**What and for whom**
- A small first-person-view camera drone with four guarded propellers.
- Buyers film close to people, walls and furniture, indoors and outdoors. They want steady pictures and the lighter rules for craft below 250 g.

**Volume and price**
- 3,000 a year.
- The pieces we make ourselves: at most €15 a craft, with tooling spread over the first 6,000.

**Mass and size**
- Craft without battery: 140 g.
- Carries 4-cell packs of 650 to 850 mAh, up to 110 g.
- Takes off below 250 g.
- Within 145 × 145 mm in plan, or 180 mm wide with the video antenna. At most 65 mm high without the pack.

**Flight and picture**
- Full thrust at least 2.5 times take-off weight.
- Hovers for 4 minutes on a 650 mAh pack.
- Camera tilt adjustable from 0 to 30° up.
- No rotor shake visible in the picture.

**Use**
- Flies into a wall at 1.5 m/s without damage.
- Dry air, 0 to 40 °C.
- Can be heard in long grass, even after throwing its battery.
- Propellers, guards and camera change with one hand tool.
- Battery connector takes 30 N of push and pull.

**Must fit**
- Packs: 14.8 V, XT30 connector.
- Video transmitter: 32.5 × 30.5 × 14.5 mm, 28 g, four M1.6 threads on a 25.5 mm square.
- Its camera: 20 mm wide, M2 threads in both sides, 9.5 g with filter, 115 mm lead.
- Flight control boards: holes on a 25.5 mm square.
- Motors: four M2 on a 9 mm circle.

**Who makes it**
- We are a small drone firm with an assembly and soldering room. Within a day's drive we have suppliers for castings, sheet metal, printed parts, mouldings, machining, textiles, springs, rubber, composites, circuit boards and surface treatment.

The designer's answer:

**250 grams and 145 millimetres**

Mass and width settle most of this craft. At 250 g each rotor hovers at 0.25 × 9.81 / 4 = 0.61 N. I want the largest propeller that fits. With 2.5-inch propellers and 1.8 mm of air round the tips, two openings take 134 mm of the 145. That leaves 11 mm for ring walls, bumpers and the deck between them. Two-inch propellers (50.8 mm) take 109 mm and leave 36, so I use those, with four blades and 2.2 inches of pitch.

Ideal hover power for that disc is 0.61^1.5 / √(2 × 1.225 × 0.00203) = 6.8 W. If a small propeller reaches half of the ideal, the shaft gives 13.5 W. At 490 turns a second that is 4.4 mN·m. A 1304 motor of 6000 rpm/V gives 1.59 mN·m per ampere: 9.5 for good at 6 A, and 17.5 at 11 A. Full thrust of 2.1 N at 55,000 rpm needs about 15 mN·m by the same sum, so the peak rating covers it. I buy the motors wound and balanced, and they drive the propellers directly. Thrust presses the bell's boss against the nearer of two ball bearings.

**Where the propellers go**

Propellers on top would turn beside the battery. Only 69.5 − 50.8 = 18.7 mm lies between the left and right discs, and a pack is wider than that. So the motors hang from an upper plate and push downward, and the deck is free for the pack.

For the guard I compare closed ducts with two flat plates on posts. Four nylon ducts, 22 mm high with 1 mm walls, weigh about 17 g. Ten aluminium posts and the four rings they add to the lower plate weigh about 9 g. The plates win, and they are the frame as well. The blades turn at least 5 mm above the lower plate and well below the upper one. The lower openings have a radius of 27.2 mm, which leaves 1.8 mm at the tips and lets a propeller come out downward. The price is open sides: this guard stops walls, not fingers or twigs. Buyers film close to people, so a thin wall must close each rotor's outer side. At half the ducts' thickness it adds up to 17 / 2 = 8.5 g, about what the plates save. A push test must show that a finger can't bend it the 1.8 mm into the blades.

The 22 mm between the plates is the electronics stack: 14.5 mm video unit, 0.2 mm insulating film, 2.3 mm for solder joints and sleeve flanges, 1.6 mm board, and 3.4 mm for 2.9 mm sockets. Set square to the craft, the video unit's corners would come within 1 mm of the blade tips. Turned by 45° it clears them by 5.8 mm, so unit and board both stand that way.

**Plates for fifteen euros**

Carbon laminate is the stiffest choice for the plates, but the dearest. It also conducts under taped leads and screens the antennas. I take 2 mm phenolic laminate, routed from sheet without a tool. Each motor pad has four spokes 3.6 mm wide. If one spoke took the whole 2.1 N over 26.5 mm, it would see 56 N·mm / 2.4 mm³ = 23 MPa, which the laminate bears, at 100 MPa or more in bending. It is much less stiff than carbon, so frame vibration needs a test.

The posts are 3.5 mm thick, turned from 6061 bar and tapped M2 at both ends. Screws that need a thread in a plate get press nuts, sunk flush from below.

The small holders have clips, eyes and slots, and with the four bumpers there are ten such pieces in a craft. Printed at an assumed €0.80 each they would take €8. Seven injection tools and one press mould for the camera's dampers, at an assumed €2,000 each, come to €2.70 a craft over 6,000, and fourteen shots at an assumed €0.20 add €2.80. So they are moulded, with draft on the taller walls. Bumpers, tail tray and antenna holder are TPU. Camera cradle, plug holder and plug cover are glass-filled nylon, and the battery seat is plain nylon. Pads, feet and film are die cut.

Each bumper wraps a corner of the upper plate, on two pegs and the post's screw. A brass spacer carries the screw's load past the soft TPU. At the nose 1.45 mm of TPU stands outside the plate. A stop from 1.5 m/s in that distance means 1.5² / (2 × 0.00145) = 776 m/s², about 80 g. The TPU can't flatten fully, which raises it, and the frame's flex lowers it, so only a test can tell the true figure.

That is for a corner. Toward walls ahead, behind and beside, each bumper has two round horns, 8 mm wide, with 7 mm of TPU outside the plate. Without them the tail tray would stand 1 mm and the light 0.6 mm behind the rear bumpers, and at full tilt the lens filter would be level with the front ones. The horns stand 3.7 mm beyond the tray. At 1.5 m/s, 0.27 kg brings 0.3 J. With an assumed modulus of 25 N/mm² and 16 mm² of mean section a horn gives 25 × 16 / 7 = 57 N/mm. Two are then squeezed by √(2 × 300 / 114) = 2.3 mm, and still shield tray, light and filter. Each puts about 130 N on the plate's ring, which the test must clear too. The filter stands 4.6 mm behind the horns at full tilt. The camera also swings forward on its dampers, but by at most 2.9 − 1.75 = 1.15 mm, as the posts and pins then stop the cradle's eyes. That makes 2.3 + 1.15 = 3.45 mm, so the filter stays clear of the wall.

**Keeping 490 Hz out of the picture**

A rigidly mounted camera would pick up the hover frequency directly. I put it in a cradle on four hollow silicone balls of about 1 N/mm each. With 11 g on them they resonate at √(4000 / 0.011) / 2π = 96 Hz, a fifth of 490 Hz, so about 4 % of the shake gets through. Two balls sit on the front posts and two on short pins under the deck. Flanges wider than the cradle's eyes stop it in a knock. Two screws are the tilt axis. Two more run in curved slots, whose ends set 0 and 30°, and all four clamp the camera.

**Forty-four amperes at the tail**

A loose battery lead could reach a rotor, and 30 N on it would go into solder joints. I fix the XT30 plug in a holder under the tail, its mouth flush with the deck. Ledges take the push and ribs in the plug's own grooves take the pull: 30 N / (2 × 0.4 × 5.2 mm²) = 7 MPa. A cover closes the holder from behind and carries the tail light.

One board holds the flight controller and four speed controllers. The motor leads run taped under the inner spokes, about 11 mm above the blades. One tie hangs the capacitor and the tail's leads from the deck. All ties are coated wire that twists open by hand, as cable ties would need cutters. The capacitor has no glue, which would bind it to a deck that must come off: in a knock of 100 g its 1.1 g pull at the tie with only about 1 N. The camera's spare lead lies in two tied turns on the lower plate. The video coax is taped to a guard ring. Small leads plug in; motor, pack and capacitor leads are soldered. A bought buzzer with its own cell sits on the rear deck.

**Putting it together**

Nuts, motors, board, battery seat and tail go on the upper plate. With the frame on its back, all pads lie open for soldering. Bumpers and plain posts follow, then the camera on its dampers. The lower plate comes up with video unit and receiver already on it. Antenna, strap and filter follow, and the propellers go on last. Every screw takes a 1.5 mm key. A motor change also needs a soldering iron.

**What holds and what doesn't**

- Craft at 140 g: missed. I estimate 152 g, still to be weighed, and the wiring may add to it. Side walls make it 161 g, so the plates must be thinned as far as a stiffness test allows. Both together weigh about 30 g, so even 1.5 mm saves only 30 / 4 = 7.5 g of the 21 g needed. The other 13.5 g stay missed unless the buyer allows them.
- Below 250 g: missed with a 110 g pack, which flies at 262 g or more. Packs up to about 90 g stay below, as 152 + 90 = 242 g leaves 8 g for wiring. The walls cut that to 80 g, and thinner plates win back only a few grams: would the buyer accept that?
- Size: met, at about 136 × 136 mm, 163 mm with antenna, and 54 mm high.
- Thrust: 4 × 2.1 = 8.4 N is 3.2 times even 270 g, with side walls and the heaviest pack. It lasts only seconds, as 11 A is the motors' peak. Then, capped at 43,000 rpm, a rotor gives about 2.1 × (43 / 55)² = 1.28 N, or 1.9 times 270 g. To be tested.
- Hover: 4 × 13.5 W at an assumed motor efficiency of 75 % draws 4.9 A, and video adds 1.2 A. At about 6 A, 80 % of 650 mAh lasts 5.2 minutes. To be tested.
- Tilt: met, 0 to 30°. At 30° the floating camera has only 0.9 mm to the deck's edge behind it, so a knock from behind, which can swing it by up to 1.15 mm too, can make them touch. That edge must be set back by 1 mm, and the mount screw moved with it.
- Steady picture: to be tested.
- Close to people: missed, as the rotors' outer sides are open. The front dampers bulge to 25.6 mm from the rotors' axes, and a wall at 27.2 mm must pass them. How it does, and what holds it stiffly enough against a finger, must still be worked out.
- Wall at 1.5 m/s: missed on the right, where the video antenna stands 27 mm outside the bumpers. Its holder must yield, and how far it bends and what brings it back must still be worked out. On the other sides, where the horns meet the wall first, to be tested.
- Connector at 30 N: to be tested. The ribs hold by the sum above, as even plain moist nylon bears about 40 MPa, and the ledges overlap the plug further. In a push each of the two deck screws takes about 25 N, as the plug sits 1.6 mm behind them, but I have no sum for the plate's tail.
- Temperature: to be tested, video unit first.
- Heard without its battery: the buzzer has its own cell; loudness to be tested.
- One tool: met for propellers, bumpers, camera and guard plates. All their screws take the same key, the ties twist open by hand and the tape peels off. With the propellers off, fingers reach the ties between the plates through the lower openings.
- Fit to transmitter, camera, board, motors and XT30: met, at the sizes given.
- €15: not costed, so not shown. Routed phenolic, plain turned posts and small moulds serve it. Moulded pieces take 2.70 + 2.80 = €5.50, which leaves €9.50 for plates, turned and die-cut pieces and the control board. Quotes for these must come in before release.

Three weak spots remain. Full throttle can draw 44 A through a plug rated 30 A for good, so it is for seconds only. After three seconds the board's controller caps the rotors at 43,000 rpm. There each needs 15 × (43 / 55)² = 9.2 mN·m. That is only 3 % within the 9.5 that its motor gives for good, and the 15 rests on a guessed propeller efficiency, so a test must set the cap. The pack gives at most about 44 × (43 / 55)³ + 1.2 = 22 A. A cap on the pack's current would save the plug but not the motors: at 23 A and 75 % efficiency a rotor gets 21.8 × 14.8 × 0.75 / 4 = 60.5 W, lifts 1.66 N and needs 15 × 1.66 / 2.1 = 11.8 mN·m. The damper pins hang about 1.6 mm above the front blades, which bend upward under thrust; that gap needs a full-throttle check. And the buzzer stands higher than the battery seat, so the pack must sit ahead of it.

Next, as the model below has no side walls, no antenna holder that yields, no thinner plates and no deck edge set back yet:

1. Rotor sides and antenna holder: work out, build and test. Release waits for them.
2. Plates: thin them, weigh a wired craft and ask the buyer. Release waits for this too.
3. Bumpers, deck edge and speed cap: set the edge back, then test all three. Release waits for this as well.

design.py (build123d, millimetres) builds the pieces and their assembly, and ends with product, the parts list, where each made piece names the folder of its shop programs. Its other words: bodies: what moves as one, the first standing still; joins: how the copies of a body hold; joints: a tree, each at 0 in the pose drawn; holds_by: the pair that keeps a setting, or hand, or load; flexible: thin and springy; stops: copies that meet at the end of a range; cables: drawn only; order: each copy with the way it comes from, and how far; show: about six seconds of the product at work; yearly: how many are made in a year; spec: the ratings, loads, sizes and flows of such a product; drives: what moves each axis; tools: tool points with their payload; balances: it walks, flies, swims or balances. Part 1 of 2:

FILE: design.py
import math

from build123d import *


def polar(radius, degrees, centre=(0, 0)):
    return (centre[0] + radius * math.cos(math.radians(degrees)), centre[1] + radius * math.sin(math.radians(degrees)))


def fourfold(x, y):
    """Front left, front right, rear right, rear left."""
    return [(-x, -y), (-x, y), (x, y), (x, -y)]


def twofold(x, y):
    return [(x, -y), (x, y)]


UP = (Align.CENTER, Align.CENTER, Align.MIN)
DOWN = (Align.CENTER, Align.CENTER, Align.MAX)

# Threads: ISO metric coarse
M2, M2_PITCH, M2_CORE, M2_CLEAR = 2.0, 0.4, 1.6, 2.2
M16, M16_PITCH, M16_CLEAR = 1.6, 0.35, 1.8
HEAD_D, LOW_HEAD, BUTTON_HEAD, KEY = 3.8, 1, 1.3, 1.5  # M2 screws, all for one key
NUT_SHANK, NUT_HOLE, NUT_FLANGE, NUT_SEAT = 3.2, 3.1, (4.6, 0.6), 4.8  # M2 press nuts, sunk in the plates from below
BORE_LEAD = 0.3  # the lead-in of bores in plastics and rubber
GRIP = 0.25  # by which a TPU peg is larger, or a TPU bore smaller, than its mate

# Frame
DIAGONAL, DIAGONAL_ANGLE = 95, 47
PLATE, FOOT_D, FOOT_H = 2, 5, 2
POST_D, POST_L, POST_THREAD, POST_LEAD = 3.5, 22, 5, (0.2, 0.5)  # the lead-in at each end: deep, long
Z_LOWER = FOOT_H + PLATE  # top of the lower plate
Z_UNDER = Z_LOWER + POST_L  # underside of the upper plate
Z_DECK = Z_UNDER + PLATE
MOTOR = polar(DIAGONAL / 2, DIAGONAL_ANGLE)
MOTORS = fourfold(*MOTOR)
POST_CIRCLE, CORNER_ANGLE, END_ANGLE, SIDE_POST_Y = 29.4, 36, -41.5, 60.5
CORNER_POST, END_POST = polar(POST_CIRCLE, CORNER_ANGLE, MOTOR), polar(POST_CIRCLE, END_ANGLE, MOTOR)
POSTS = fourfold(*CORNER_POST) + fourfold(*END_POST) + twofold(0, SIDE_POST_Y)
CAMERA_POSTS, PLAIN_POSTS = POSTS[4:6], POSTS[:4] + POSTS[6:]
LUG_R, BLEND, CORNER = 2.8, 4, 1
FEET = fourfold(50.5, 10.5)

# Upper plate
UPPER_RING, UPPER_WAIST = (26.5, 29), 62.4
SPOKE_W, SPOKE_BLEND = 3.6, 13
UPPER_GAPS = [(44.5, 57.5, 2.5), (23, 37, 1.5)]  # windows between the rings: from y, to y, corner radius
NUB_R, NUB_CIRCLE, NUB_ANGLE, PEG_D = 2.3, 26.1, 29.5, 1.8
PRONG_X, PRONG_Y, PRONG_ANGLE, CAMERA_BAY = 60.5, (11, 16.5), -33, 37
FRONT_DECK = [(0, 16), (-35.5, 14.5), (-65, 31)]
CABLE_WINDOW, CABLE_WINDOW_X = (6.5, 10), -25
MOUNT_SCREW = (-33.7, 0)  # with 1 mm to spare for the foot of an action camera's mount
TAIL_X, TAIL_Y, TAIL_NOTCH = 60.8, (6.8, 13), 55.8
LEAD_HOLE, LEAD_HOLE_X, PAD_HOLE = 6, 45, 3  # the buzzer's JST SH plug passes the plate's hole and stretches the pad's
TIE_SLOT, TIE_SLOT_Y = (4.2, 1.8), -4.5
SHAFT_HOLE, MOTOR_PCD = 4.6, 9  # the motor face: four M2 on a 9 mm circle
STACK = 25.5  # the 25.5 mm square of control boards and video units
STACK_TURN = 45
STACK_HOLES = [polar(STACK / math.sqrt(2), STACK_TURN + 45 + 90 * k) for k in range(4)]

# Lower plate
LOWER_RING, LOWER_WAIST, LOWER_END = (27.2, 29.4), 62.5, 56.5  # its spine is solid between the rings
LOWER_GAPS = [(45, 58.2, 2), (24, 41.5, 1.2)]
VENT, SMALL_STACK = 13, 20  # vent and 20 mm square under the video unit

# Bumper
BUMPER_R, BUMPER_TIP_R, BUMPER_SPAN, BUMPER_FULL = (27, 31.3), (27.5, 30), 46.5, 27
BUMPER_TOP, BUMPER_EDGE, BUMPER_PLAY = 1.2, 0.85, 0.05
BUMPER_NOSE, BUMPER_NOSE_R, BUMPER_TAB_R, BUMPER_TAB_CIRCLE = 33.7, 6, 2.4, 26.5
BUMPER_HORN, BUMPER_HORN_R = 32, 4  # horns outside the pegs meet a wall before tray, light and filter do, even when squeezed
SPACER = (3, 1)  # carries the corner screw's load past the TPU

# Motor 1304, bought wound and balanced; measured from its mounting face toward the propeller
BASE_T, BASE_HUB_D, BASE_LOBE_D = 2.4, 8.4, 4
BASE_STEP_D, TUBE_D, BASE_BORE, BASE_EDGE = 7, 6, 4.3, 0.1
STATOR_D, STATOR_H, STATOR_Z, TEETH = 13, 4, 4.6, 9
YOKE_R, SHOE_R, TOOTH_W, SHOE_ANGLE = 3.8, 5.8, 1.1, 30
COIL_R, COIL_W, COIL_HEAD = (3.9, 5.7), 2.6, 1.1
TUBE_END = STATOR_Z + STATOR_H
BEARING = (2, 5, 2.5)  # MR52ZZ: bore, outside, width
BEARING_Z = (0, TUBE_END - BEARING[2])
RING_D, RING_BORE, RING_Z = 16.6, 15.2, (4, 10.8)
MAGNETS, MAGNET_R, MAGNET_Z, MAGNET_ANGLE = 12, (6.7, 7.58), (4.3, 8.8), 25
COMB_R, COMB_Z = 6.9, 7  # the cap's skirt seats the magnets, and its fingers space them
CAP_Z, CAP_RIM_Z, SEAT_Z, SEAT_D, CAP_BOSS_D = 10, 11.4, 12, 8.4, 2.8
CAP_WINDOWS, CAP_WINDOW_R, CAP_SPOKE_W, CAP_WINDOW_CORNER = 6, (4.4, 6.8), 1.3, 0.8
SHAFT_D, SHAFT_TIP_D, SHAFT_Z, SHAFT_STEP = 2, 1.49, (-1.4, 15), SEAT_Z - 0.3
SHIM, CLIP = (3, 0.2), (1.5, 4, 0.4)  # DIN 6799: groove, outside, thickness
GROOVE_W = 0.5
PRESS, GLUE, LEAD_IN = 0.02, 0.04, 0.15
BEARING_SEAT = BEARING[1] - PRESS / 2  # N7, against a shoulder

# Propeller, bought: polycarbonate, 2 x 2.2 inch, four blades, T-mount hub with a 1.5 bore and two M2 at 5 mm
PROP_D, BLADES, HUB_D, HUB_H, PROP_BORE, PROP_SCREWS = 50.8, 4, 9, 4, 1.5, 5
ROOT_BLEND = 0.3
# radius, trailing edge, leading edge, depth of the middle, rise from edge to edge, thickness in the middle and at the edges
BLADE = [(3, -1.8, 2.2, -2.1, 1.7, 1.6, 0.7), (8, -2.6, 3.4, -2.2, 3.1, 0.9, 0.25), (13, -3.4, 4.6, -2.3, 3.9, 0.65, 0.15),
         (18, -3.6, 4.7, -2.5, 3.9, 0.55, 0.15), (22, -3.3, 3.7, -2.6, 2.8, 0.45, 0.15), (26, -2.7, 1.6, -2.8, 1.5, 0.35, 0.15)]
BLADE_CAMBER = 0.05
PROP_ANGLES, CLOCKWISE = (68, 20, 51, 55), (True, False, True, False)

# Camera (20 mm class) and its cradle, about the tilt axis
PIVOT, TILT, TILT_RANGE = (-47.9, 0, 21), 20, (0, 30)
CAMERA_W, CAMERA_H, CAMERA_X, CAMERA_EDGE = 20, 19.5, (-5.5, 9.7), 4.8
CAMERA_TAPER, CAMERA_BACK = 4, (16, 11.5, 3)  # its back cover
LENS_D, LENS_X, FILTER_D, FILTER_X, GLASS_D = 17.6, -11.5, 19.6, (-12.4, -9.9), 17.55
FILTER_KNURL = (48, 0.6, 0.25)  # notches, their width and depth
LOCK_R, CAMERA_THREAD = 4.5, 2.8  # the second screw, in a curved slot
CHEEK_Y, CHEEK_T, CHEEK_R, CHEEK_X = 10.1, 1.8, 4.4, (-14.1, 8.9)
SHELF_T, EYE_R, CROSSBAR_W = 1.5, 4.2, 4
# The dampers give about 1 N/mm each, along and across: the 11 g on them resonate near 100 Hz, a fifth of the rotors' 490 Hz in a hover.
# Each is a hollow ball of 50 Shore A. Its foot sits in a waist of its post, on a flange, and its neck clears the post
DAMPER_BORE, DAMPER_FOOT, DAMPER_D, DAMPER_WALL = 2.8, (4.9, 1.1), 7.6, 0.55
DAMPER_NECK, DAMPER_LIP, DAMPER_RISE = 5.8, (6.7, 0.7), 3.9
PIN = (-32, 11.5)
PIN_HEAD, WAIST_D = (6.5, 0.7), 3  # the flange is wider than the cradle's eye, and stops it in a knock
DAMPERS = CAMERA_POSTS + twofold(*PIN)
Z_DAMPER = PIVOT[2] - SHELF_T - DAMPER_RISE
PIN_L = Z_UNDER - Z_DAMPER
DRAFT = 0.6

BOARD, BOARD_R, BOARD_T, BOARD_HOLE, Z_BOARD = 36, 4, 1.6, 4, 21
GROMMET_D, GROMMET_LIP, GROMMET_SQUEEZE = 4.8, 1, 0.2  # squeezed so much at each end
STACK_SLEEVE_D, STACK_FLANGE = 3, (5, 0.8)  # a sleeve nut that is screwed hard against the plate; its flange across flats, and thickness
Z_STACK = Z_BOARD - GROMMET_LIP
PAD_EDGE, PHASE_PITCH, BATTERY_HOLE = 16.2, 4, 2.4
BATTERY_PADS = [(PAD_EDGE - 0.4, -8.2), (8.2, -PAD_EDGE + 0.4)]  # plus, minus
PHASE_PADS = [(PAD_EDGE, k * PHASE_PITCH) for k in (-1, 0, 1)]  # on each edge, toward its motor
SOCKET_EDGE, SOCKET_MOUTH, SOCKET_H, SOCKET_PITCH = 14.7, 17.3, 2.9, 1  # JST SH, keyed, mouths outward
SOCKETS = {"Video unit": (90, 4.2, 6), "USB": (90, -5, 4), "Receiver": (270, 1.7, 4), "Buzzer": (270, -5.8, 3), "Light": (0, 7.3, 2)}  # edge, place along it, pins
VIDEO, VIDEO_R, VIDEO_THREAD = (32.5, 30.5, 14.5), 2, 3
INSULATOR_T, INSULATOR_WINDOW = 0.2, 22  # between the board's solder joints and the video unit's case
CAPACITOR, CAPACITOR_AT = (8, 12), (27, 1.6)

# Battery seat, pads and strap
SEAT, SEAT_R, SEAT_EDGE, SEAT_EAR_R, SEAT_EAR_T = (18, 28, 3.6), 1.5, 0.8, 2.8, 2  # sleeves carry the screws' load past the ears
SEAT_SCREWS = fourfold(11.5, 10)
STRAP_W, STRAP_T, TUNNEL = 15, 1.4, (15.6, 1.8)
PAD_T, SEAT_PAD = 1, (14, 24)
DECK_PAD = [(39.8, 8.3, 1.5), (45, 10.3, 12), (48.5, 12.6, 4), (54.2, 12.6, 1.5)]  # x, y and radius of the corners on one side
SEAM_X, SEAM_W = 5.8, 0.5  # the stitching round the strap's free end
BUCKLE_WIRE, BUCKLE_BARS = 1.5, [(-27, 35), (-31.2, 42.8)]
STRAP_DROP, STRAP_RISE, STRAP_SHOULDER = (-22, 30.5), 22.4, 40.2
STRAP_ARCH = [(27, 39.5, 0), (1, 53.5, 24), (-20, 50.6, 30), (-33.2, 46.3, 2.4)]  # y, z and the radius of the bend there

# Tail: plug holder, light, tray, receiver
PLUG, PLUG_X = (5.2, 10.2, 9.5), 58.6  # XT30: pins 5 mm apart
PLUG_PITCH, PLUG_PIN_D = 5, 2
PLUG_MOUTH = 5.5  # deep; it ends flush with the deck, and nothing stands over it
PLUG_GROOVE = (0.5, 1.4, 2.8)  # the grip in each end of its solid base: depth, from and to which height
PLUG_PLAY, PLUG_LEDGE = 0.2, 1  # ribs in those grooves take the pull of unplugging, and ledges the push
HOLDER_X, HOLDER_W, HOLDER_H, HOLDER_WALL, HOLDER_ROOF = (54.7, 61.9), 24.2, 10, 1.2, 4.4
HOLDER_COLLAR, HOLDER_SCREW, PINCH = 13.2, (57, 9.7), (59.9, 23.8)
COVER_T, COVER_EAR_X = 1, 57.4  # the cover shuts the plug in and carries the light; the side screws pinch its ears to the holder
Z_PLUG = Z_DECK - PLUG[2]
LIGHT = (1.2, 23, 10.5)
TRAY_X, TRAY_W, TRAY_WALL, TRAY_FLOOR = (35, 56), 15.6, 1.8, 1
TRAY_SIDE = [(35, 0), (64.5, 0), (64.5, 4.5), (59, 4.5), (50, 8.5), (35, 8.5)]
TRAY_GAP = (45.5, 3.4)  # the right wall is this low up to this x, where the receiver's leads come in
TRAY_SCREWS = twofold(53.2, 3.3)
RECEIVER, RECEIVER_X = (15, 12.5, 5), 43
DIPOLE, DIPOLE_AT = (1.8, 60), (62, 6.5)
TRAY_EYE = (DIPOLE_AT[0] - TRAY_X[0], DIPOLE_AT[1] - Z_LOWER)

# Buzzer with its own cell, and twist ties
BUZZER, BUZZER_AT, SLEEVE, TAPE = (10.4, 18, 4.2), (32.5, -2), 0.3, (3, 15, 1.2)
TAPE_X = 3  # a strip on each side of the loom's tie
SOUNDER, SOUNDER_Y = (8, 3.6), 3.5
POUCH_FOLD, POUCH_PITCH = 0.3, 1.4  # the folds of the cell's sealed end
TIE_W, TIE_T, TIE_HEAD = 2.5, 0.8, (3.6, 4, 3.2)  # a tie's head is its twisted ends, folded up
SMALL_TIE_W, SMALL_TIE_HEAD = 1.8, (2.2, 2.8, 2.4)
TIE_SLOT_X = [BUZZER_AT[0] + s * (BUZZER[0] / 2 + SLEEVE + TIE_T / 2) for s in (-1, 1)]

# Leads, and what keeps them out of the propellers
PHASE_D, PACK_D, CAMERA_LEAD_D, COAX_D = 1.1, 2.3, 1.8, 1.4
WRAP_T, LEAD_WRAP, COAX_WRAP = 0.2, (15, 21), 4  # cloth tape: along each inner spoke from its motor, and its width on the guard ring
LOOM_X, Z_LOOM = BUZZER_AT[0], 15.8  # a tie hangs the capacitor and all leads to the tail from the deck
LOOM_SLOTS = [(LOOM_X, CAPACITOR_AT[1] + s * (CAPACITOR[0] + TIE_T) / 2) for s in (-1, 1)]
SPARE_X, SPARE_R = (-41, -25.5), 5.8  # the camera's 115 mm lead lies in two turns on the lower plate, tied at both ends
SPARE_SLOTS = [(x + s * (CAMERA_LEAD_D + TIE_SLOT[1]) / 2, 0) for x in SPARE_X for s in (-1, 1)]
COAX_AT = (sum(LOWER_RING) / 2 - MOTOR[0], MOTOR[1])

# Video antenna and its holder, about the point where the stalk crosses the post
ANTENNA_Z, ANTENNA_RISE, ANTENNA_SWING = 17.3, 47, -4
STALK_D, STALK, RADOME_D, RADOME = 3.6, -13.5, 16, (26, 43)
STALK_OFFSET, SLEEVE_WALL, POST_SLEEVE_H, STALK_SLEEVE = -4.2, 0.8, 6.4, (-8, 3.5)
CLIP_MOUTH = 2.8
WEB_DRAFT = 3  # the mould's halves shut on each other along the web's sides


def rounded(shape, radius, keep=lambda v: True):
    """Rounds the corners of the sketch in hand at which two edges meet at an angle."""
    def sharp(v):
        ways = [e.tangent_at(0 if (e @ 0 - Vector(v)).length < 1e-4 else 1) for e in shape.edges() if min((e @ k - Vector(v)).length for k in (0, 1)) < 1e-4]
        return len(ways) == 2 and abs(ways[0].dot(ways[1])) < 0.999
    fillet([v for v in shape.vertices() if keep(v) and sharp(v)], radius)


def plate_outline(ring, waist, nose, tail, angle):
    """Four rings tied by hollow sides. nose and tail: the corners from the centre line out to where the rings begin, at angle."""
    mx, my = MOTOR
    drop = my + ring - waist
    reach = (mx ** 2 + drop ** 2) / (2 * drop)  # from a rotor to the centre of the side's arc
    touch = polar(ring, 90 + math.degrees(math.asin(mx / reach)), MOTOR)
    start, corner = polar(ring, angle, MOTOR), polar(ring, CORNER_ANGLE, MOTOR)
    left = lambda p: (-p[0], p[1])
    with BuildSketch(mode=Mode.PRIVATE) as outline:
        with BuildLine():
            Polyline(*nose, left(start))
            ThreePointArc(left(start), left(corner), left(touch))
            ThreePointArc(left(touch), (0, waist), touch)
            ThreePointArc(touch, corner, start)
            Polyline(start, *tail[::-1])
            mirror(about=Plane.XZ)
        make_face()
        rounded(outline, 1.5, lambda v: abs(v.Y) < MOTOR[1] and math.dist((abs(v.X), abs(v.Y)), END_POST) > LUG_R)
    return outline.sketch


def ring_gaps(ring, gaps):
    """The windows between the front and the rear rings."""
    with BuildSketch(mode=Mode.PRIVATE) as windows:
        for y0, y1, radius in gaps:
            with BuildSketch(mode=Mode.PRIVATE) as window:
                with Locations((0, (y0 + y1) / 2)):
                    Rectangle(MOTOR[0] * 1.4, y1 - y0)
                with Locations(MOTORS):
                    Circle(ring, mode=Mode.SUBTRACT)
                rounded(window, radius)
            add([window.sketch, window.sketch.mirror(Plane.XZ)])
    return windows.sketch


def rotor_windows(front):
    """The four windows round one right-hand motor pad, between its crossed spokes."""
    side = -1 if front else 1
    centre = (side * MOTOR[0], MOTOR[1])
    with BuildSketch(mode=Mode.PRIVATE) as windows:
        for turn in (0, 90, 180, 270):
            tip = polar(SPOKE_W / math.sqrt(2), turn, centre)
            with BuildSketch(mode=Mode.PRIVATE) as wedge:
                Polygon(tip, polar(45, turn - 45, tip), polar(45, turn + 45, tip), align=None)
                fillet(wedge.vertices().sort_by_distance(tip)[0], SPOKE_BLEND)
                if front and turn == 270:
                    Polygon((FRONT_DECK[0][0], -MOTOR[1]), *FRONT_DECK, (FRONT_DECK[-1][0], -MOTOR[1]), align=None, mode=Mode.SUBTRACT)
            add(wedge.sketch)
        with Locations(centre):
            Circle(UPPER_RING[0], mode=Mode.INTERSECT)
        nubs = [polar(NUB_CIRCLE, CORNER_ANGLE + s * NUB_ANGLE, MOTOR) for s in (-1, 1)]
        with Locations([(side * x, y) for x, y in nubs]):
            Circle(NUB_R, mode=Mode.SUBTRACT)
        rounded(windows, CORNER)
    return windows.sketch


PEG_HOLES = [p for s in (-1, 1) for p in fourfold(*polar(NUB_CIRCLE, CORNER_ANGLE + s * NUB_ANGLE, MOTOR))]
MOTOR_HOLES = [polar(MOTOR_PCD / 2, 90 * k, m) for m in MOTORS for k in range(4)]
UPPER_HOLES = POSTS + MOTOR_HOLES + STACK_HOLES + twofold(*PIN) + twofold(*HOLDER_SCREW)
UPPER_NUTS = SEAT_SCREWS + [MOUNT_SCREW]
VIDEO_HOLES = STACK_HOLES + [polar(SMALL_STACK / math.sqrt(2), STACK_TURN + 45 + 90 * k) for k in range(4)]


def on_post(v):
    return any(abs(math.dist((v.X, v.Y), p) - LUG_R) < 0.01 for p in POSTS)


def nut_seats(places):
    """Sinks the flanges of press nuts into the underside of the plate in hand."""
    with BuildSketch(mode=Mode.PRIVATE) as seats:
        with Locations(places):
            Circle(NUT_SEAT / 2)
    return extrude(seats.sketch, amount=NUT_FLANGE[1], mode=Mode.SUBTRACT)


def make_upper_plate():
    nose = [(-CAMERA_BAY, 0), (-CAMERA_BAY, PRONG_Y[0]), (-PRONG_X, PRONG_Y[0]), (-PRONG_X, PRONG_Y[1])]
    tail = [(TAIL_NOTCH, 0), (TAIL_NOTCH, TAIL_Y[0]), (TAIL_X, TAIL_Y[0]), (TAIL_X, TAIL_Y[1])]
    with BuildPart() as plate:
        with BuildSketch() as plan:
            add(plate_outline(UPPER_RING[1], UPPER_WAIST, nose, tail, PRONG_ANGLE))
            with Locations(POSTS[:4] + POSTS[8:]):
                Circle(LUG_R)
            rounded(plan, BLEND, on_post)
            for front in (True, False):
                windows = rotor_windows(front)
                add([windows, windows.mirror(Plane.XZ)], mode=Mode.SUBTRACT)
            add(ring_gaps(UPPER_RING[1], UPPER_GAPS), mode=Mode.SUBTRACT)
            with Locations((CABLE_WINDOW_X, 0)):
                RectangleRounded(*CABLE_WINDOW, 2.5, mode=Mode.SUBTRACT)
            with Locations([(x, TIE_SLOT_Y) for x in TIE_SLOT_X]):
                SlotOverall(*TIE_SLOT, rotation=90, mode=Mode.SUBTRACT)
            with Locations(LOOM_SLOTS):
                SlotOverall(*TIE_SLOT, mode=Mode.SUBTRACT)
            for places, d in ((UPPER_HOLES, M2_CLEAR), (UPPER_NUTS, NUT_HOLE), (PEG_HOLES, PEG_D), (MOTORS, SHAFT_HOLE), ([(LEAD_HOLE_X, 0)], LEAD_HOLE)):
                with Locations(places):
                    Circle(d / 2, mode=Mode.SUBTRACT)
        extrude(amount=PLATE)
        nut_seats(UPPER_NUTS)
    return plate.part


def make_lower_plate():
    edge = END_POST[1] - 1
    with BuildPart() as plate:
        with BuildSketch() as plan:
            add(plate_outline(LOWER_RING[1], LOWER_WAIST, [(-END_POST[0], 0), (-END_POST[0], edge)], [(LOWER_END, 0), (LOWER_END, edge)], END_ANGLE))
            with Locations(POSTS):
                Circle(LUG_R)
            rounded(plan, BLEND, on_post)
            with BuildSketch(mode=Mode.PRIVATE) as ducts:
                with Locations(MOTORS):
                    Circle(LOWER_RING[0])
            add(ducts.sketch, mode=Mode.SUBTRACT)
            add(ring_gaps(LOWER_RING[1], LOWER_GAPS), mode=Mode.SUBTRACT)
            RectangleRounded(VENT, VENT, 2, rotation=STACK_TURN, mode=Mode.SUBTRACT)
            with Locations(SPARE_SLOTS):
                SlotOverall(*TIE_SLOT, rotation=90, mode=Mode.SUBTRACT)
            for places, d in ((POSTS, M2_CLEAR), (TRAY_SCREWS, NUT_HOLE), (VIDEO_HOLES, M16_CLEAR)):
                with Locations(places):
                    Circle(d / 2, mode=Mode.SUBTRACT)
        extrude(amount=PLATE)
        nut_seats(TRAY_SCREWS)
    return plate.part


def tapped_end(z, way):
    """Half section of a blind M2 hole that opens at z and runs in along way, from the axis out to its mouth."""
    drilled = POST_THREAD + 4 * M2_PITCH
    return [(0, z + way * (drilled + 0.3 * M2_CORE)), (M2_CORE / 2, z + way * drilled), (M2_CORE / 2, z + way * POST_THREAD), (M2 / 2, z + way * POST_THREAD), (M2 / 2, z)]


def turned(section):
    """Revolves a half section of (radius, z) into the part in hand."""
    with BuildSketch(Plane.XZ, mode=Mode.PRIVATE) as half:
        Polygon(*section, align=None)
    return revolve(half.sketch, Axis.Z)


def post_end(z, way):
    """Half section of a post's end at z: the tapped hole, and the lead-in outside."""
    return tapped_end(z, way) + [(POST_D / 2 - POST_LEAD[0], z), (POST_D / 2, z + way * POST_LEAD[1])]


def damper_seat(z):
    """Half section of the flange that a damper stands on at z, and of the waist that holds its foot."""
    flange, waist, top = PIN_HEAD[0] / 2, WAIST_D / 2, z + DAMPER_FOOT[1]
    return [(flange, z - PIN_HEAD[1]), (flange, z), (waist, z), (waist, top), (POST_D / 2, top)]


def make_post():
    with BuildPart() as post:
        turned(post_end(0, 1) + post_end(POST_L, -1)[::-1])
    return post.part


def make_camera_post():
    seat = POST_L - PIN_L
    with BuildPart() as post:
        turned(post_end(0, 1) + [(POST_D / 2, seat - PIN_HEAD[1])] + damper_seat(seat) + post_end(POST_L, -1)[::-1])
    return post.part


def make_damper_pin():
    with BuildPart() as pin:
        turned([(0, -PIN_HEAD[1])] + damper_seat(0) + post_end(PIN_L, -1)[::-1])
    return pin.part


def make_press_nut():
    # the knurled shank is drawn plain
    (flange_d, flange_t), r = NUT_FLANGE, NUT_SHANK / 2
    with BuildPart() as nut:
        turned([(M2 / 2, 0), (flange_d / 2, 0), (flange_d / 2, flange_t), (r, flange_t), (r, PLATE - LEAD_IN), (r - LEAD_IN, PLATE), (M2 / 2, PLATE)])
    return nut.part


def make_spacer(length):
    with BuildPart() as spacer:
        Cylinder(SPACER[0] / 2, length, align=UP)
        Cylinder(M2_CLEAR / 2, length, align=UP, mode=Mode.SUBTRACT)
    return spacer.part


def make_foot():
    with BuildPart() as foot:
        Cylinder(FOOT_D / 2, FOOT_H, align=UP)
    return foot.part


def rim_room():
    """What the upper plate's rim and corner lug take out of a bumper."""
    with BuildSketch(mode=Mode.PRIVATE) as rim:
        with Locations(Rot(0, 0, 180)):
            Circle(UPPER_RING[1] + BUMPER_PLAY)
        with Locations((POST_CIRCLE, 0)):
            Circle(LUG_R + BUMPER_PLAY)
        rounded(rim, BLEND)
    return rim.sketch


def make_bumper():
    """About its rotor's axis, on top of the upper plate, the post toward +x."""
    with BuildPart() as bumper:
        with BuildSketch(Plane.XY.offset(-PLATE)) as plan:
            with BuildLine():
                for r, tip in zip(BUMPER_R, BUMPER_TIP_R):
                    edge = ThreePointArc(polar(r, -BUMPER_FULL), (r, 0), polar(r, BUMPER_FULL))
                    for s in (-1, 1):
                        TangentArc(polar(r, s * BUMPER_FULL), polar(tip, s * BUMPER_SPAN), tangent=(edge % (s > 0)) * s)
                for s in (-1, 1):
                    Line(*[polar(tip, s * BUMPER_SPAN) for tip in BUMPER_TIP_R])
            make_face()
            with BuildSketch(mode=Mode.PRIVATE) as nose:
                with Locations((BUMPER_NOSE - BUMPER_NOSE_R, 0)):
                    Circle(BUMPER_NOSE_R)
                Circle(POST_CIRCLE, mode=Mode.SUBTRACT)
            add(nose.sketch)
            rounded(plan, 2 * BLEND, lambda v: abs(v.Y) < BUMPER_NOSE_R)
            for s in (-1, 1):
                with Locations(polar(BUMPER_TAB_CIRCLE, s * NUB_ANGLE)):
                    Circle(BUMPER_TAB_R)
            rounded(plan, CORNER)
        extrude(amount=PLATE + BUMPER_TOP)
        fillet(bumper.edges().group_by(Axis.Z)[-1], BUMPER_EDGE)
        with Locations([(*polar(BUMPER_HORN, s * NUB_ANGLE), -PLATE) for s in (-1, 1)]):
            Cylinder(BUMPER_HORN_R, PLATE + BUMPER_TOP, align=UP)
        extrude(rim_room(), amount=PLATE, dir=(0, 0, -1), mode=Mode.SUBTRACT)
        with Locations([polar(NUB_CIRCLE, s * NUB_ANGLE) for s in (-1, 1)]):
            Cylinder((PEG_D + GRIP) / 2, PLATE, align=DOWN)  # pegs
        chamfer(bumper.edges().group_by(Axis.Z)[0].filter_by(lambda e: e.is_closed), GRIP)
        with Locations((POST_CIRCLE, 0)):
            Cylinder(SPACER[0] / 2, BUMPER_TOP, align=UP, mode=Mode.SUBTRACT)
    return bumper.part


def make_motor_base():
    bore, seat, c = BASE_BORE / 2, BEARING_SEAT / 2, BASE_EDGE
    with BuildPart() as base:
        with BuildSketch() as plan:
            Circle(BASE_HUB_D / 2)
            for turn in (0, 90):
                SlotCenterToCenter(MOTOR_PCD, BASE_LOBE_D, rotation=turn)
            rounded(plan, 1.5)
            with PolarLocations(MOTOR_PCD / 2, 4):
                Circle(M2 / 2, mode=Mode.SUBTRACT)
        extrude(amount=BASE_T)
        turned([(0, BASE_T), (BASE_STEP_D / 2, BASE_T), (BASE_STEP_D / 2, STATOR_Z), (TUBE_D / 2, STATOR_Z), (TUBE_D / 2, TUBE_END - c), (TUBE_D / 2 - c, TUBE_END), (0, TUBE_END)])
        with BuildSketch(Plane.XZ):
            Polygon((0, 0), (seat + c, 0), (seat, c), (seat, BEARING[2]), (bore, BEARING[2]), (bore, BEARING_Z[1]), (seat, BEARING_Z[1]),
                    (seat, TUBE_END - c), (seat + c, TUBE_END), (0, TUBE_END), align=None)
        revolve(axis=Axis.Z, mode=Mode.SUBTRACT)
    return base.part


def make_stator_core():
    with BuildPart() as core:
        with BuildSketch(Plane.XY.offset(STATOR_Z)):
            Circle(STATOR_D / 2)
            Circle(SHOE_R, mode=Mode.SUBTRACT)
            with PolarLocations(STATOR_D / 2, TEETH, start_angle=180 / TEETH):
                Rectangle(2, STATOR_D / 2 * math.radians(360 / TEETH - SHOE_ANGLE), mode=Mode.SUBTRACT)
            with PolarLocations((YOKE_R + SHOE_R) / 2, TEETH):
                Rectangle(SHOE_R - YOKE_R + 0.4, TOOTH_W)
            Circle(YOKE_R)
            Circle((TUBE_D + GLUE) / 2, mode=Mode.SUBTRACT)
        extrude(amount=STATOR_H)
    return core.part


def make_stator_winding():
    """Nine coils and the ring of their crossovers."""
    with BuildPart() as winding:
        for k in range(TEETH):
            with BuildSketch(Plane(Rot(0, 0, 360 * k / TEETH) * Plane.YZ.offset(COIL_R[0]).location)):
                with Locations((0, STATOR_Z + STATOR_H / 2)):
                    RectangleRounded(COIL_W, STATOR_H + 2 * COIL_HEAD, COIL_HEAD)
                    Rectangle(TOOTH_W, STATOR_H, mode=Mode.SUBTRACT)
            extrude(amount=COIL_R[1] - COIL_R[0])
        z = STATOR_Z - COIL_HEAD
        turned([(COIL_R[0] - 0.2, z - 0.2), (COIL_R[0] + 0.5, z - 0.2), (COIL_R[0] + 0.5, z + 0.4), (COIL_R[0] - 0.2, z + 0.4)])
    return winding.part


def make_bearing_outer():
    """The outer ring with its shields."""
    d, outside, w = BEARING
    lip, race = d / 2 + 0.45, outside / 2 - 0.35
    with BuildPart() as ring:
        turned([(lip, 0.1), (race, 0.1), (race, 0), (outside / 2, 0), (outside / 2, w), (race, w), (race, w - 0.1), (lip, w - 0.1), (lip, w - 0.25), (race, w - 0.25), (race, 0.25), (lip, 0.25)])
    return ring.part


def make_bearing_inner():
    """The inner ring with its balls."""
    # the shaft is a push fit in it, drawn size on size, and the cage is left out
    d, outside, w = BEARING
    with BuildPart() as ring:
        turned([(d / 2, 0), (d / 2 + 0.4, 0), (d / 2 + 0.4, w), (d / 2, w)])
        with Locations((0, 0, w / 2)):
            with PolarLocations((d + outside) / 4 - 0.03, 7):
                Sphere(0.4)
    return ring.part


def make_flux_ring():
    z0, z1 = RING_Z
    r, bore, c = RING_D / 2, RING_BORE / 2, LEAD_IN
    with BuildPart() as ring:
        turned([(bore, z0), (r, z0), (r, z1 - c), (r - c, z1), (bore + c, z1), (bore, z1 - c)])
    return ring.part


def make_magnet():
    with BuildPart() as magnet:
        with BuildSketch(Plane.XZ):
            with Locations((MAGNET_R[0], MAGNET_Z[0])):
                Rectangle(MAGNET_R[1] - MAGNET_R[0], MAGNET_Z[1] - MAGNET_Z[0], align=Align.MIN)
        revolve(axis=Axis.Z, revolution_arc=MAGNET_ANGLE)
    return magnet.part


def cap_windows():
    with BuildSketch(mode=Mode.PRIVATE) as windows:
        Circle(CAP_WINDOW_R[1])
        Circle(CAP_WINDOW_R[0], mode=Mode.SUBTRACT)
        with PolarLocations(sum(CAP_WINDOW_R) / 2, CAP_WINDOWS):
            Rectangle(CAP_WINDOW_R[1], CAP_SPOKE_W, mode=Mode.SUBTRACT)
        rounded(windows, CAP_WINDOW_CORNER)
    return windows.sketch


def make_bell_cap():
    bore, spigot = SHAFT_D / 2, RING_BORE / 2 + PRESS
    with BuildPart() as cap:
        turned([(bore, TUBE_END), (CAP_BOSS_D / 2, TUBE_END), (CAP_BOSS_D / 2, CAP_Z), (spigot, CAP_Z), (spigot, RING_Z[1]), (RING_D / 2, RING_Z[1]),
                (RING_D / 2, CAP_RIM_Z - LEAD_IN), (RING_D / 2 - LEAD_IN, CAP_RIM_Z), (SEAT_D / 2 + SEAT_Z - CAP_RIM_Z, CAP_RIM_Z), (SEAT_D / 2, SEAT_Z), (bore, SEAT_Z)])
        turned([(COMB_R, COMB_Z), (RING_BORE / 2, COMB_Z), (RING_BORE / 2, CAP_Z), (COMB_R, CAP_Z)])
        with BuildSketch(Plane.XY.offset(COMB_Z)):
            with PolarLocations(0, MAGNETS):
                Polygon(*[polar(r, a) for r, a in ((SHOE_R, 0), (RING_D, 0), (RING_D, MAGNET_ANGLE), (SHOE_R, MAGNET_ANGLE))], align=None)
        extrude(amount=MAGNET_Z[1] - COMB_Z, mode=Mode.SUBTRACT)
        extrude(cap_windows(), amount=SEAT_Z, dir=(0, 0, 1), mode=Mode.SUBTRACT)
        with Locations((0, 0, CAP_Z)):
            with PolarLocations(PROP_SCREWS / 2, 2):
                Cylinder(M2 / 2, SEAT_Z - CAP_Z, align=UP, mode=Mode.SUBTRACT)
    return cap.part


def make_motor_shaft():
    r, seat, tip, groove, c = SHAFT_D / 2, (SHAFT_D + PRESS) / 2, SHAFT_TIP_D / 2, CLIP[0] / 2, LEAD_IN
    z0, z1 = SHAFT_Z
    with BuildPart() as shaft:
        turned([(0, z0), (r - c, z0), (r, z0 + c), (r, -SHIM[1] - GROOVE_W), (groove, -SHIM[1] - GROOVE_W), (groove, -SHIM[1]), (r, -SHIM[1]),
                (r, TUBE_END), (seat, TUBE_END), (seat, SHAFT_STEP - seat + tip), (tip, SHAFT_STEP), (tip, z1 - c), (tip - c, z1), (0, z1)])
    return shaft.part


def make_shim():
    with BuildPart() as shim:
        turned([(SHAFT_D / 2 + 0.02, -SHIM[1]), (SHIM[0] / 2, -SHIM[1]), (SHIM[0] / 2, 0), (SHAFT_D / 2 + 0.02, 0)])
    return shim.part


def make_clip():
    groove, outside, t = CLIP
    with BuildPart() as clip:
        with BuildSketch():
            Circle(outside / 2)
            Circle(groove / 2, mode=Mode.SUBTRACT)
            Polygon((0, -0.42 * groove), (outside, -0.7 * groove), (outside, 0.7 * groove), (0, 0.42 * groove), align=None, mode=Mode.SUBTRACT)
        extrude(amount=t)
    return clip.part


def blade_line(row, hand):
    """Trailing edge, crown and leading edge of a blade's mean line, as (y, z); hand is 1 for anticlockwise."""
    back, front, z, rise = row[1:5]
    return [(hand * back, z - rise / 2), (hand * (back + front) / 2, z + BLADE_CAMBER * (front - back)), (hand * front, z + rise / 2)]


def propeller(hand):
    """The hub's seat is at z = 0, with the hub below it."""
    with BuildPart() as blade:
        for row in BLADE:
            line, halves = blade_line(row, hand), (row[6] / 2, row[5] / 2, row[6] / 2)
            top, under = ([(y, z + s * h) for (y, z), h in zip(line, halves)] for s in (1, -1))
            with BuildSketch(Plane.YZ.offset(row[0])):
                with BuildLine():
                    Spline(*top)
                    Line(top[2], under[2])
                    Spline(*under[::-1])
                    Line(under[0], top[0])
                make_face()
        loft()
        Cylinder(PROP_D / 2, 4 * HUB_H, rotation=(0, 0, 180), mode=Mode.INTERSECT)
    with BuildPart() as prop:
        Cylinder(HUB_D / 2, HUB_H, rotation=(0, 0, 45), align=DOWN)
        with PolarLocations(0, BLADES):
            add(blade.part)
        fillet([e for e in prop.edges() if abs(math.hypot(*tuple(e @ 0.5)[:2]) - HUB_D / 2) < 0.01 and all(-HUB_H < v.Z < 0 for v in e.vertices())], ROOT_BLEND)
        Cylinder(PROP_BORE / 2, HUB_H, align=DOWN, mode=Mode.SUBTRACT)
        Cone(PROP_BORE / 2, PROP_BORE / 2 + BORE_LEAD, BORE_LEAD, align=DOWN, mode=Mode.SUBTRACT)
        with PolarLocations(PROP_SCREWS / 2, 2):
            Cylinder(M2_CLEAR / 2, HUB_H, align=DOWN, mode=Mode.SUBTRACT)
    return prop.part


def make_propeller_ccw():
    return propeller(1)


def make_propeller_cw():
    return propeller(-1)


def cheek_holes():
    """The pivot hole and the curved slot whose ends limit the tilt, seen from the left."""
    with BuildSketch(mode=Mode.PRIVATE) as holes:
        Circle(M2_CLEAR / 2)
        spare = math.degrees((M2_CLEAR - M2) / 2 / LOCK_R)
        with BuildLine(mode=Mode.PRIVATE) as path:
            CenterArc((0, 0), LOCK_R, -TILT_RANGE[1] + spare, TILT_RANGE[1] - TILT_RANGE[0] - 2 * spare)
        SlotArc(path.edges()[0], M2_CLEAR)
    return holes.sketch


def make_camera_cradle():
    """About the tilt axis: two cheeks on a shelf with four eyes for the dampers."""
    eyes = [(x - PIVOT[0], y) for x, y in DAMPERS]
    lean, y0, y1 = CHEEK_R * math.tan(math.radians(DRAFT)), CHEEK_Y, CHEEK_Y + CHEEK_T
    with BuildPart() as cradle:
        with BuildSketch(Plane.YZ):
            Polygon((y0, 0), (y0 + lean, -CHEEK_R), (y1 - lean, -CHEEK_R), (y1, 0), (y1 - lean, CHEEK_R), (y0 + lean, CHEEK_R), align=None)
        extrude(amount=-2 * CHEEK_X[0], both=True)
        with BuildSketch(Plane.XZ):
            with Locations((sum(CHEEK_X) / 2, 0)):
                SlotOverall(CHEEK_X[1] - CHEEK_X[0], 2 * CHEEK_R)
        extrude(amount=2 * y1, both=True, mode=Mode.INTERSECT)
        (fx, fy), (rx, ry) = eyes[1], eyes[3]
        with Locations((fx, fy, -SHELF_T)):
            Cylinder(EYE_R, CHEEK_R, align=DOWN, mode=Mode.SUBTRACT)  # room for the damper's ball
        with BuildSketch(Plane.XY.offset(-SHELF_T)):
            with Locations((fx, fy), (rx, ry)):
                Circle(EYE_R)
            with Locations((fx, y0 + CHEEK_T / 2)):
                Rectangle(2 * EYE_R, fy - y0 - CHEEK_T / 2, align=(Align.CENTER, Align.MIN))
            Polygon((CHEEK_X[1] - 1.5, y0), (rx, y0), (rx, ry + EYE_R - 0.4), (CHEEK_X[1] - 1.5, y1), align=None)
            with Locations((rx, 0)):
                Rectangle(CROSSBAR_W, ry, align=(Align.CENTER, Align.MIN))
            with Locations((fx, fy), (rx, ry)):
                Circle(DAMPER_NECK / 2, mode=Mode.SUBTRACT)
        extrude(amount=SHELF_T)
        with BuildSketch(Plane.XZ):
            add(cheek_holes())
        extrude(amount=2 * y1, both=True, mode=Mode.SUBTRACT)
        mirror(about=Plane.XZ)
    return cradle.part


def make_damper():
    """From its foot up: a hollow ball, and a neck that is buttoned into the cradle's eye."""
    bore, neck, (foot_d, foot_h), (lip_d, lip_h) = DAMPER_BORE / 2, DAMPER_NECK / 2, DAMPER_FOOT, DAMPER_LIP
    bulge, inside, eye = (DAMPER_D - foot_d) / 2, neck - DAMPER_WALL, DAMPER_RISE + SHELF_T
    middle, throat = foot_h + bulge, foot_d / 2 - DAMPER_WALL
    with BuildPart() as damper:
        with BuildSketch(Plane.XZ):
            with Locations((foot_d / 2, middle)):
                Circle(bulge)
                Rectangle(bulge, 2 * bulge, align=(Align.MAX, Align.CENTER), mode=Mode.SUBTRACT)
            Polygon((bore + BORE_LEAD, 0), (foot_d / 2, 0), (foot_d / 2, foot_h + DAMPER_WALL), (throat, foot_h + DAMPER_WALL), (throat, foot_h), (bore, foot_h), (bore, BORE_LEAD), align=None)
            Polygon((inside, middle + bulge - DAMPER_WALL), (lip_d / 2, middle + bulge - DAMPER_WALL), (lip_d / 2, DAMPER_RISE), (neck, DAMPER_RISE), (neck, eye), (lip_d / 2, eye),
                    (lip_d / 2, eye + lip_h - BORE_LEAD), (neck, eye + lip_h), (inside, eye + lip_h), align=None)
            with Locations((foot_d / 2, middle)):
                Circle(bulge - DAMPER_WALL, mode=Mode.SUBTRACT)
        revolve(axis=Axis.Z)
    return damper.part


def octagon(width, height, edge):
    with BuildSketch(mode=Mode.PRIVATE) as section:
        Rectangle(width, height)
        chamfer(section.vertices(), edge)
    return section.sketch


def make_camera():
    """About its tilt axis, looking along -x; M2 holes in both sides."""
    front, back = CAMERA_X
    with BuildPart() as camera:
        with BuildSketch(Plane.YZ.offset(front)):
            add(octagon(CAMERA_W, CAMERA_H, CAMERA_EDGE))
        extrude(amount=back - front - CAMERA_TAPER)
        with BuildSketch(Plane.YZ.offset(back - CAMERA_TAPER)):
            add(octagon(CAMERA_W, CAMERA_H, CAMERA_EDGE))
        with BuildSketch(Plane.YZ.offset(back)):
            add(octagon(*CAMERA_BACK))
        loft()
        with BuildSketch(Plane.YZ.offset(front + 2.5)):  # the seam of its two shells
            Rectangle(2 * CAMERA_W, 2 * CAMERA_H)
            add(octagon(CAMERA_W - 0.5, CAMERA_H - 0.5, CAMERA_EDGE), mode=Mode.SUBTRACT)
        extrude(amount=0.25, mode=Mode.SUBTRACT)
        with BuildSketch(Plane.YZ.offset(front)):
            add(octagon(CAMERA_W, CAMERA_H, CAMERA_EDGE))
        with BuildSketch(Plane.YZ.offset(front - 1.8)):
            add(octagon(LENS_D + 0.6, LENS_D + 0.6, CAMERA_EDGE + 0.4))
        loft()
        with BuildSketch(Plane.YZ.offset(LENS_X)):
            Circle(LENS_D / 2)
        extrude(amount=front - LENS_X)
        for s in (-1, 1):
            with BuildSketch(Plane.XZ.offset(s * CAMERA_W / 2)):
                with Locations((0, 0), (LOCK_R, 0)):
                    Circle(M2 / 2)
            extrude(amount=-s * CAMERA_THREAD, mode=Mode.SUBTRACT)
    return camera.part


def make_filter_ring():
    with BuildPart() as ring:
        with BuildSketch(Plane.YZ.offset(FILTER_X[0])):
            Circle(FILTER_D / 2)
            Circle(GLASS_D / 2, mode=Mode.SUBTRACT)
            with PolarLocations(FILTER_D / 2, FILTER_KNURL[0]):
                Rectangle(2 * FILTER_KNURL[2], FILTER_KNURL[1], mode=Mode.SUBTRACT)
        extrude(amount=FILTER_X[1] - FILTER_X[0])
    return ring.part


def make_filter_glass():
    with BuildPart() as glass:
        with BuildSketch(Plane.YZ.offset(FILTER_X[0] + 0.3)):
            Circle(GLASS_D / 2)
        extrude(amount=LENS_X - FILTER_X[0] - 0.3)
    return glass.part


def make_control_board():
    with BuildPart() as board:
        with BuildSketch():
            RectangleRounded(BOARD, BOARD, BOARD_R)
            with GridLocations(STACK, STACK, 2, 2):
                Circle(BOARD_HOLE / 2, mode=Mode.SUBTRACT)
            with Locations(BATTERY_PADS):
                Circle(BATTERY_HOLE / 2, mode=Mode.SUBTRACT)
        extrude(amount=BOARD_T)
    return board.part


def make_grommet():
    """From the board's underside, at its free length."""
    r, neck, bore = GROMMET_D / 2, BOARD_HOLE / 2, STACK_SLEEVE_D / 2
    foot, top = -GROMMET_LIP - GROMMET_SQUEEZE, Z_UNDER - Z_BOARD + GROMMET_SQUEEZE
    with BuildPart() as grommet:
        turned([(bore, foot), (r, foot), (r, 0), (neck, 0), (neck, BOARD_T), (r, BOARD_T), (r, top), (bore, top)])
    return grommet.part


def make_stack_sleeve():
    """From the top of its flange."""
    length = Z_UNDER - Z_STACK
    with BuildPart() as sleeve:
        with BuildSketch():
            RegularPolygon(STACK_FLANGE[0] / 2, 6, major_radius=False)
        extrude(amount=-STACK_FLANGE[1])
        Cylinder(STACK_SLEEVE_D / 2, length, align=UP)
        chamfer(sleeve.edges().sort_by(Axis.Z)[-1], LEAD_IN)
        Cylinder(M2 / 2, 2 * length, mode=Mode.SUBTRACT)
    return sleeve.part


def make_insulator():
    """A self-adhesive frame of film that leaves the cooling ribs bare."""
    with BuildPart() as film:
        with BuildSketch():
            RectangleRounded(*VIDEO[:2], VIDEO_R)
            RectangleRounded(INSULATOR_WINDOW, INSULATOR_WINDOW, VIDEO_R, mode=Mode.SUBTRACT)
        extrude(amount=INSULATOR_T)
    return film.part


def make_video_unit():
    """DJI O3 Air Unit: four M1.6 on the 25.5 mm square."""
    length, width, height = VIDEO
    with BuildPart() as unit:
        with BuildSketch():
            RectangleRounded(length, width, VIDEO_R)
        extrude(amount=height)
        chamfer(unit.edges().group_by(Axis.Z)[-1], 0.6)
        with Locations((0, 0, height)):
            with GridLocations(2.6, 0, 7, 1):
                Box(1.2, width - 10, 0.8, align=DOWN, mode=Mode.SUBTRACT)  # cooling ribs
        with BuildSketch(Plane.XZ.offset(width / 2)):
            with Locations((0, 4.5)):
                SlotOverall(8.9, 3.2)  # USB-C
            with Locations((0, 9)):
                Rectangle(11.5, 1.2)  # microSD
        extrude(amount=-5, mode=Mode.SUBTRACT)
        with GridLocations(STACK, STACK, 2, 2):
            Cylinder(M16 / 2, VIDEO_THREAD, align=UP, mode=Mode.SUBTRACT)
    return unit.part


def make_capacitor():
    d, length = CAPACITOR
    with BuildPart() as can:
        turned([(0, 0), (d / 2, 0), (d / 2, 1), (d / 2 - 0.4, 1.5), (d / 2, 2), (d / 2, length - 0.4), (d / 2 - 0.4, length), (0, length)])
    return can.part


def make_battery_seat():
    """A bridge over the strap."""
    with BuildPart() as seat:
        with BuildSketch():
            RectangleRounded(*SEAT[:2], SEAT_R)
        extrude(amount=SEAT[2])
        chamfer(seat.edges().group_by(Axis.Z)[-1], SEAT_EDGE)
        with BuildSketch():
            for x, y in SEAT_SCREWS[:2]:
                with Locations((0, y)):
                    SlotCenterToCenter(2 * abs(x), 2 * SEAT_EAR_R)
            with Locations(SEAT_SCREWS):
                Circle(SPACER[0] / 2, mode=Mode.SUBTRACT)
        extrude(amount=SEAT_EAR_T)
        Box(TUNNEL[0], SEAT[1], TUNNEL[1], align=UP, mode=Mode.SUBTRACT)
    return seat.part


def make_seat_pad():
    with BuildPart() as pad:
        with BuildSketch():
            RectangleRounded(*SEAT_PAD, SEAT_R)
        extrude(amount=PAD_T)
    return pad.part


DECK_PAD_CORNERS = [(x, -y, r) for x, y, r in DECK_PAD] + DECK_PAD[::-1]


def make_deck_pad():
    """It follows the rear deck. Its hole is smaller than the plate's, and keeps the buzzer's leads off that edge."""
    with BuildPart() as pad:
        with BuildSketch() as plan:
            Polygon(*[c[:2] for c in DECK_PAD_CORNERS], align=None)
            for x, y, radius in DECK_PAD_CORNERS:
                fillet(plan.vertices().sort_by_distance((x, y))[0], radius)
            with Locations((LEAD_HOLE_X, 0)):
                Circle(PAD_HOLE / 2, mode=Mode.SUBTRACT)
        extrude(amount=PAD_T)
    return pad.part


def make_strap():
    """Hook-and-loop webbing: sewn round the buckle's lower bar, under the seat, over the top, through the buckle and back on itself."""
    low, high = BUCKLE_BARS
    z, eye = Z_DECK + TUNNEL[1] - STRAP_T / 2, BUCKLE_WIRE / 2 + STRAP_T
    with BuildPart() as strap:
        with BuildSketch(Plane.YZ):
            sewn = [(low[0] - 0.9, low[1] - 1.1, 0), (*STRAP_DROP, 6), (-SEAT[1] / 2 - 3, z, 4)]
            inner = [*sewn, (STRAP_RISE, z, 6), *[(y, h - STRAP_T + 0.05, r - STRAP_T) for y, h, r in STRAP_ARCH[1:-1]], (high[0] + 0.4, high[1] + 0.9, 0)]
            inner.insert(4, (STRAP_RISE, STRAP_SHOULDER, 7))
            outer = [*STRAP_ARCH, (high[0] - 1.45, high[1], 0)]
            for bends in (inner, outer, [(low[0] + 1.2, low[1] + 0.8, 0), (STRAP_DROP[0] + 0.6, STRAP_DROP[1] + 1.1, 6), (STRAP_DROP[0] + 3, STRAP_DROP[1] - 0.1, 0)]):
                with BuildLine(mode=Mode.PRIVATE) as line:
                    FilletPolyline(*[b[:2] for b in bends], radius=[b[2] for b in bends[1:-1]])
                make_face(line.wire().offset_2d(STRAP_T / 2).edges())
            with Locations(BUCKLE_BARS):
                Circle(eye)
                Circle(BUCKLE_WIRE / 2, mode=Mode.SUBTRACT)
        extrude(amount=STRAP_W / 2, both=True)
        tip, crown = (Vector(0, *bend[:2]) for bend in STRAP_ARCH[:2])
        end = Plane(tip, x_dir=(1, 0, 0), z_dir=(0, crown.Z - tip.Z, tip.Y - crown.Y))
        centre = 0.6 - STRAP_W / 2
        with BuildSketch(end):  # the round end
            with Locations((0, centre)):
                Rectangle(STRAP_W + 2, STRAP_W, align=(Align.CENTER, Align.MIN))
                RectangleRounded(STRAP_W + 0.2, STRAP_W, STRAP_W / 2 - 1.5, mode=Mode.SUBTRACT)
        extrude(amount=STRAP_T / 2 + 0.02, both=True, mode=Mode.SUBTRACT)
        with BuildSketch(end.offset(STRAP_T / 2)):  # the seam round it, and along both edges
            with Locations((0, centre)):
                Circle(SEAM_X + SEAM_W / 2)
                Circle(SEAM_X - SEAM_W / 2, mode=Mode.SUBTRACT)
                Rectangle(STRAP_W, STRAP_W, align=(Align.CENTER, Align.MAX), mode=Mode.SUBTRACT)
        extrude(amount=SEAM_W / 2, both=True, mode=Mode.SUBTRACT)
        with BuildLine(Plane.YZ, mode=Mode.PRIVATE) as seam:
            first = end.from_local_coords((0, centre - SEAM_W, 0))
            FilletPolyline(*[(y, z + STRAP_T / 2) for y, z, _ in [(first.Y, first.Z, 0), *STRAP_ARCH[1:]]], radius=[bend[2] for bend in STRAP_ARCH[1:-1]])
        stitches = Face(seam.wire().offset_2d(SEAM_W / 2))
        for s in (-1, 1):
            extrude(Pos(s * SEAM_X, 0, 0) * stitches, amount=SEAM_W / 2, both=True, mode=Mode.SUBTRACT)
    return strap.part


def make_buckle():
    """A ring of wire in its own plane, one bar on the x axis."""
    span = math.dist(*BUCKLE_BARS)
    with BuildPart() as buckle:
        with BuildLine() as path:
            FilletPolyline(*[(x, y + span / 2) for x, y in fourfold(STRAP_W / 2 + 1.4, span / 2)], radius=1.3, close=True)
        with BuildSketch(Plane.YZ):
            Circle(BUCKLE_WIRE / 2)
        sweep(path=path.wire())
    return buckle.part

def plug_channel():
    """The plug slides into this from behind, over two ledges and on two ribs; the top is open at the plug's full width."""
    side, floor, (depth, low, high), play = (PLUG[1] + PLUG_PLAY) / 2, Z_PLUG - Z_UNDER, PLUG_GROOVE, PLUG_PLAY / 2
    ledge, rib = PLUG[1] / 2 - PLUG_LEDGE, (floor + low + play, floor + high - play)
    half = [(ledge, -HOLDER_H - 1), (ledge, floor), (side, floor), (side, rib[0]), (side - depth, rib[0]), (side - depth, rib[1]), (side, rib[1]), (side, PLATE + 1)]
    with BuildPart(mode=Mode.PRIVATE) as channel:
        with BuildSketch(Plane.YZ.offset(-(PLUG[0] + PLUG_PLAY) / 2)):
            Polygon(*half, *[(-y, z) for y, z in half[::-1]], align=None)
        extrude(amount=2 * PLUG[0], dir=(1, 0, 0))
    return channel.part


def holder_body():
    """The plug holder before its holes are tapped."""
    x0, x1 = (x - PLUG_X for x in HOLDER_X)
    mid, wall = (x0 + x1) / 2, HOLDER_WALL
    with BuildPart() as holder:
        with BuildSketch():
            with Locations((mid, 0)):
                RectangleRounded(x1 - x0, HOLDER_W, CORNER / 2)
        extrude(amount=-HOLDER_H, taper=DRAFT)
        with BuildSketch():
            with Locations((x1, 0)):
                RectangleRounded(x1 + PLUG[0] / 2, HOLDER_COLLAR, CORNER, align=(Align.MAX, Align.CENTER))
                Rectangle(x1 + PLUG_X - TAIL_X - PLUG_PLAY / 2, HOLDER_W - 2 * CORNER, align=(Align.MAX, Align.CENTER))
        extrude(amount=PLATE)
        add(plug_channel(), mode=Mode.SUBTRACT)
        with BuildSketch(Plane.XY.offset(-HOLDER_H)):  # cored from below
            room = HOLDER_W / 2 - PLUG[1] / 2 - 2 * wall - 0.2
            with Locations(twofold(mid, PLUG[1] / 2 + wall + 0.1 + room / 2)):
                RectangleRounded(x1 - x0 - 2 * wall, room, 0.5)
        extrude(amount=HOLDER_H - HOLDER_ROOF, taper=DRAFT, mode=Mode.SUBTRACT)
    return holder.part


def make_plug_holder():
    """About the plug's axis, from the underside of the upper plate."""
    with BuildPart() as holder:
        add(holder_body())
        with Locations(twofold(HOLDER_SCREW[0] - PLUG_X, HOLDER_SCREW[1])):
            Cylinder(M2 / 2, HOLDER_ROOF + 0.1, align=DOWN, mode=Mode.SUBTRACT)
        with Locations((PINCH[0] - PLUG_X, 0, PINCH[1] - Z_UNDER)):
            Cylinder(M2 / 2, HOLDER_W, rotation=(90, 0, 0), mode=Mode.SUBTRACT)
    return holder.part


def cover_body():
    """The plug cover before its ears are drilled."""
    back, reach, side = HOLDER_X[1] - PLUG_X, HOLDER_X[1] - COVER_EAR_X, HOLDER_W / 2 + COVER_T / 2
    face, mid = Plane.YZ.offset(back), -(HOLDER_H + PLUG_PLAY) / 2
    with BuildPart() as cover:
        with BuildSketch(face):
            with Locations((0, (PLATE - HOLDER_H) / 2)):
                RectangleRounded(HOLDER_W + 2 * COVER_T, HOLDER_H + PLATE, COVER_T / 4)
        extrude(amount=COVER_T)
        with BuildSketch(face):
            with Locations((-side, mid), (side, mid)):
                RectangleRounded(COVER_T, HOLDER_H - PLUG_PLAY, COVER_T / 4)
        extrude(amount=-reach, taper=DRAFT)
        with BuildSketch(face):  # the pad that backs the plug
            with Locations((0, PLATE - PLUG[2] / 2)):
                RectangleRounded(PLUG[1] - 2 * PLUG_LEDGE - PLUG_PLAY, PLUG[2] - 2 * PLUG_LEDGE, CORNER)
        extrude(amount=(PLUG[0] + PLUG_PLAY) / 2 - back)
    return cover.part


def make_plug_cover():
    """About the plug's axis, from the underside of the upper plate."""
    with BuildPart() as cover:
        add(cover_body())
        with Locations((PINCH[0] - PLUG_X, 0, PINCH[1] - Z_UNDER)):
            Cylinder(M2_CLEAR / 2, 2 * HOLDER_W, rotation=(90, 0, 0), mode=Mode.SUBTRACT)
    return cover.part


def make_plug():
    """XT30 male, mouth up."""
    with BuildPart() as plug:
        with BuildSketch():
            RectangleRounded(*PLUG[:2], 0.5)
        extrude(amount=PLUG[2])
        with BuildSketch(Plane.XY.offset(PLUG[2])) as mouth:
            Rectangle(PLUG[0] - 1.2, PLUG[1] - 1.4)
            chamfer(mouth.vertices().group_by(Axis.Y)[-1], 1.1)  # its key, on the minus side
        extrude(amount=-PLUG_MOUTH, mode=Mode.SUBTRACT)
        depth, low, high = PLUG_GROOVE
        with Locations([(0, s * PLUG[1] / 2, low) for s in (-1, 1)]):
            Box(PLUG[0], 2 * depth, high - low, align=UP, mode=Mode.SUBTRACT)
        with Locations(twofold(0, PLUG_PITCH / 2)):
            Cylinder(PLUG_PIN_D / 2, PLUG[2], align=UP, mode=Mode.SUBTRACT)
    return plug.part


def make_plug_pin():
    r = PLUG_PIN_D / 2
    with BuildPart() as pin:
        turned([(0, -0.5), (r - 0.2, -0.5), (r - 0.2, -3), (r, -3), (r, PLUG[2] - 1), (r - 0.4, PLUG[2] - 0.5), (0, PLUG[2] - 0.5)])
    return pin.part


def make_tail_light():
    with BuildPart() as light:
        with BuildSketch(Plane.YZ):
            RectangleRounded(*LIGHT[1:], CORNER)
        extrude(amount=LIGHT[0])
    return light.part
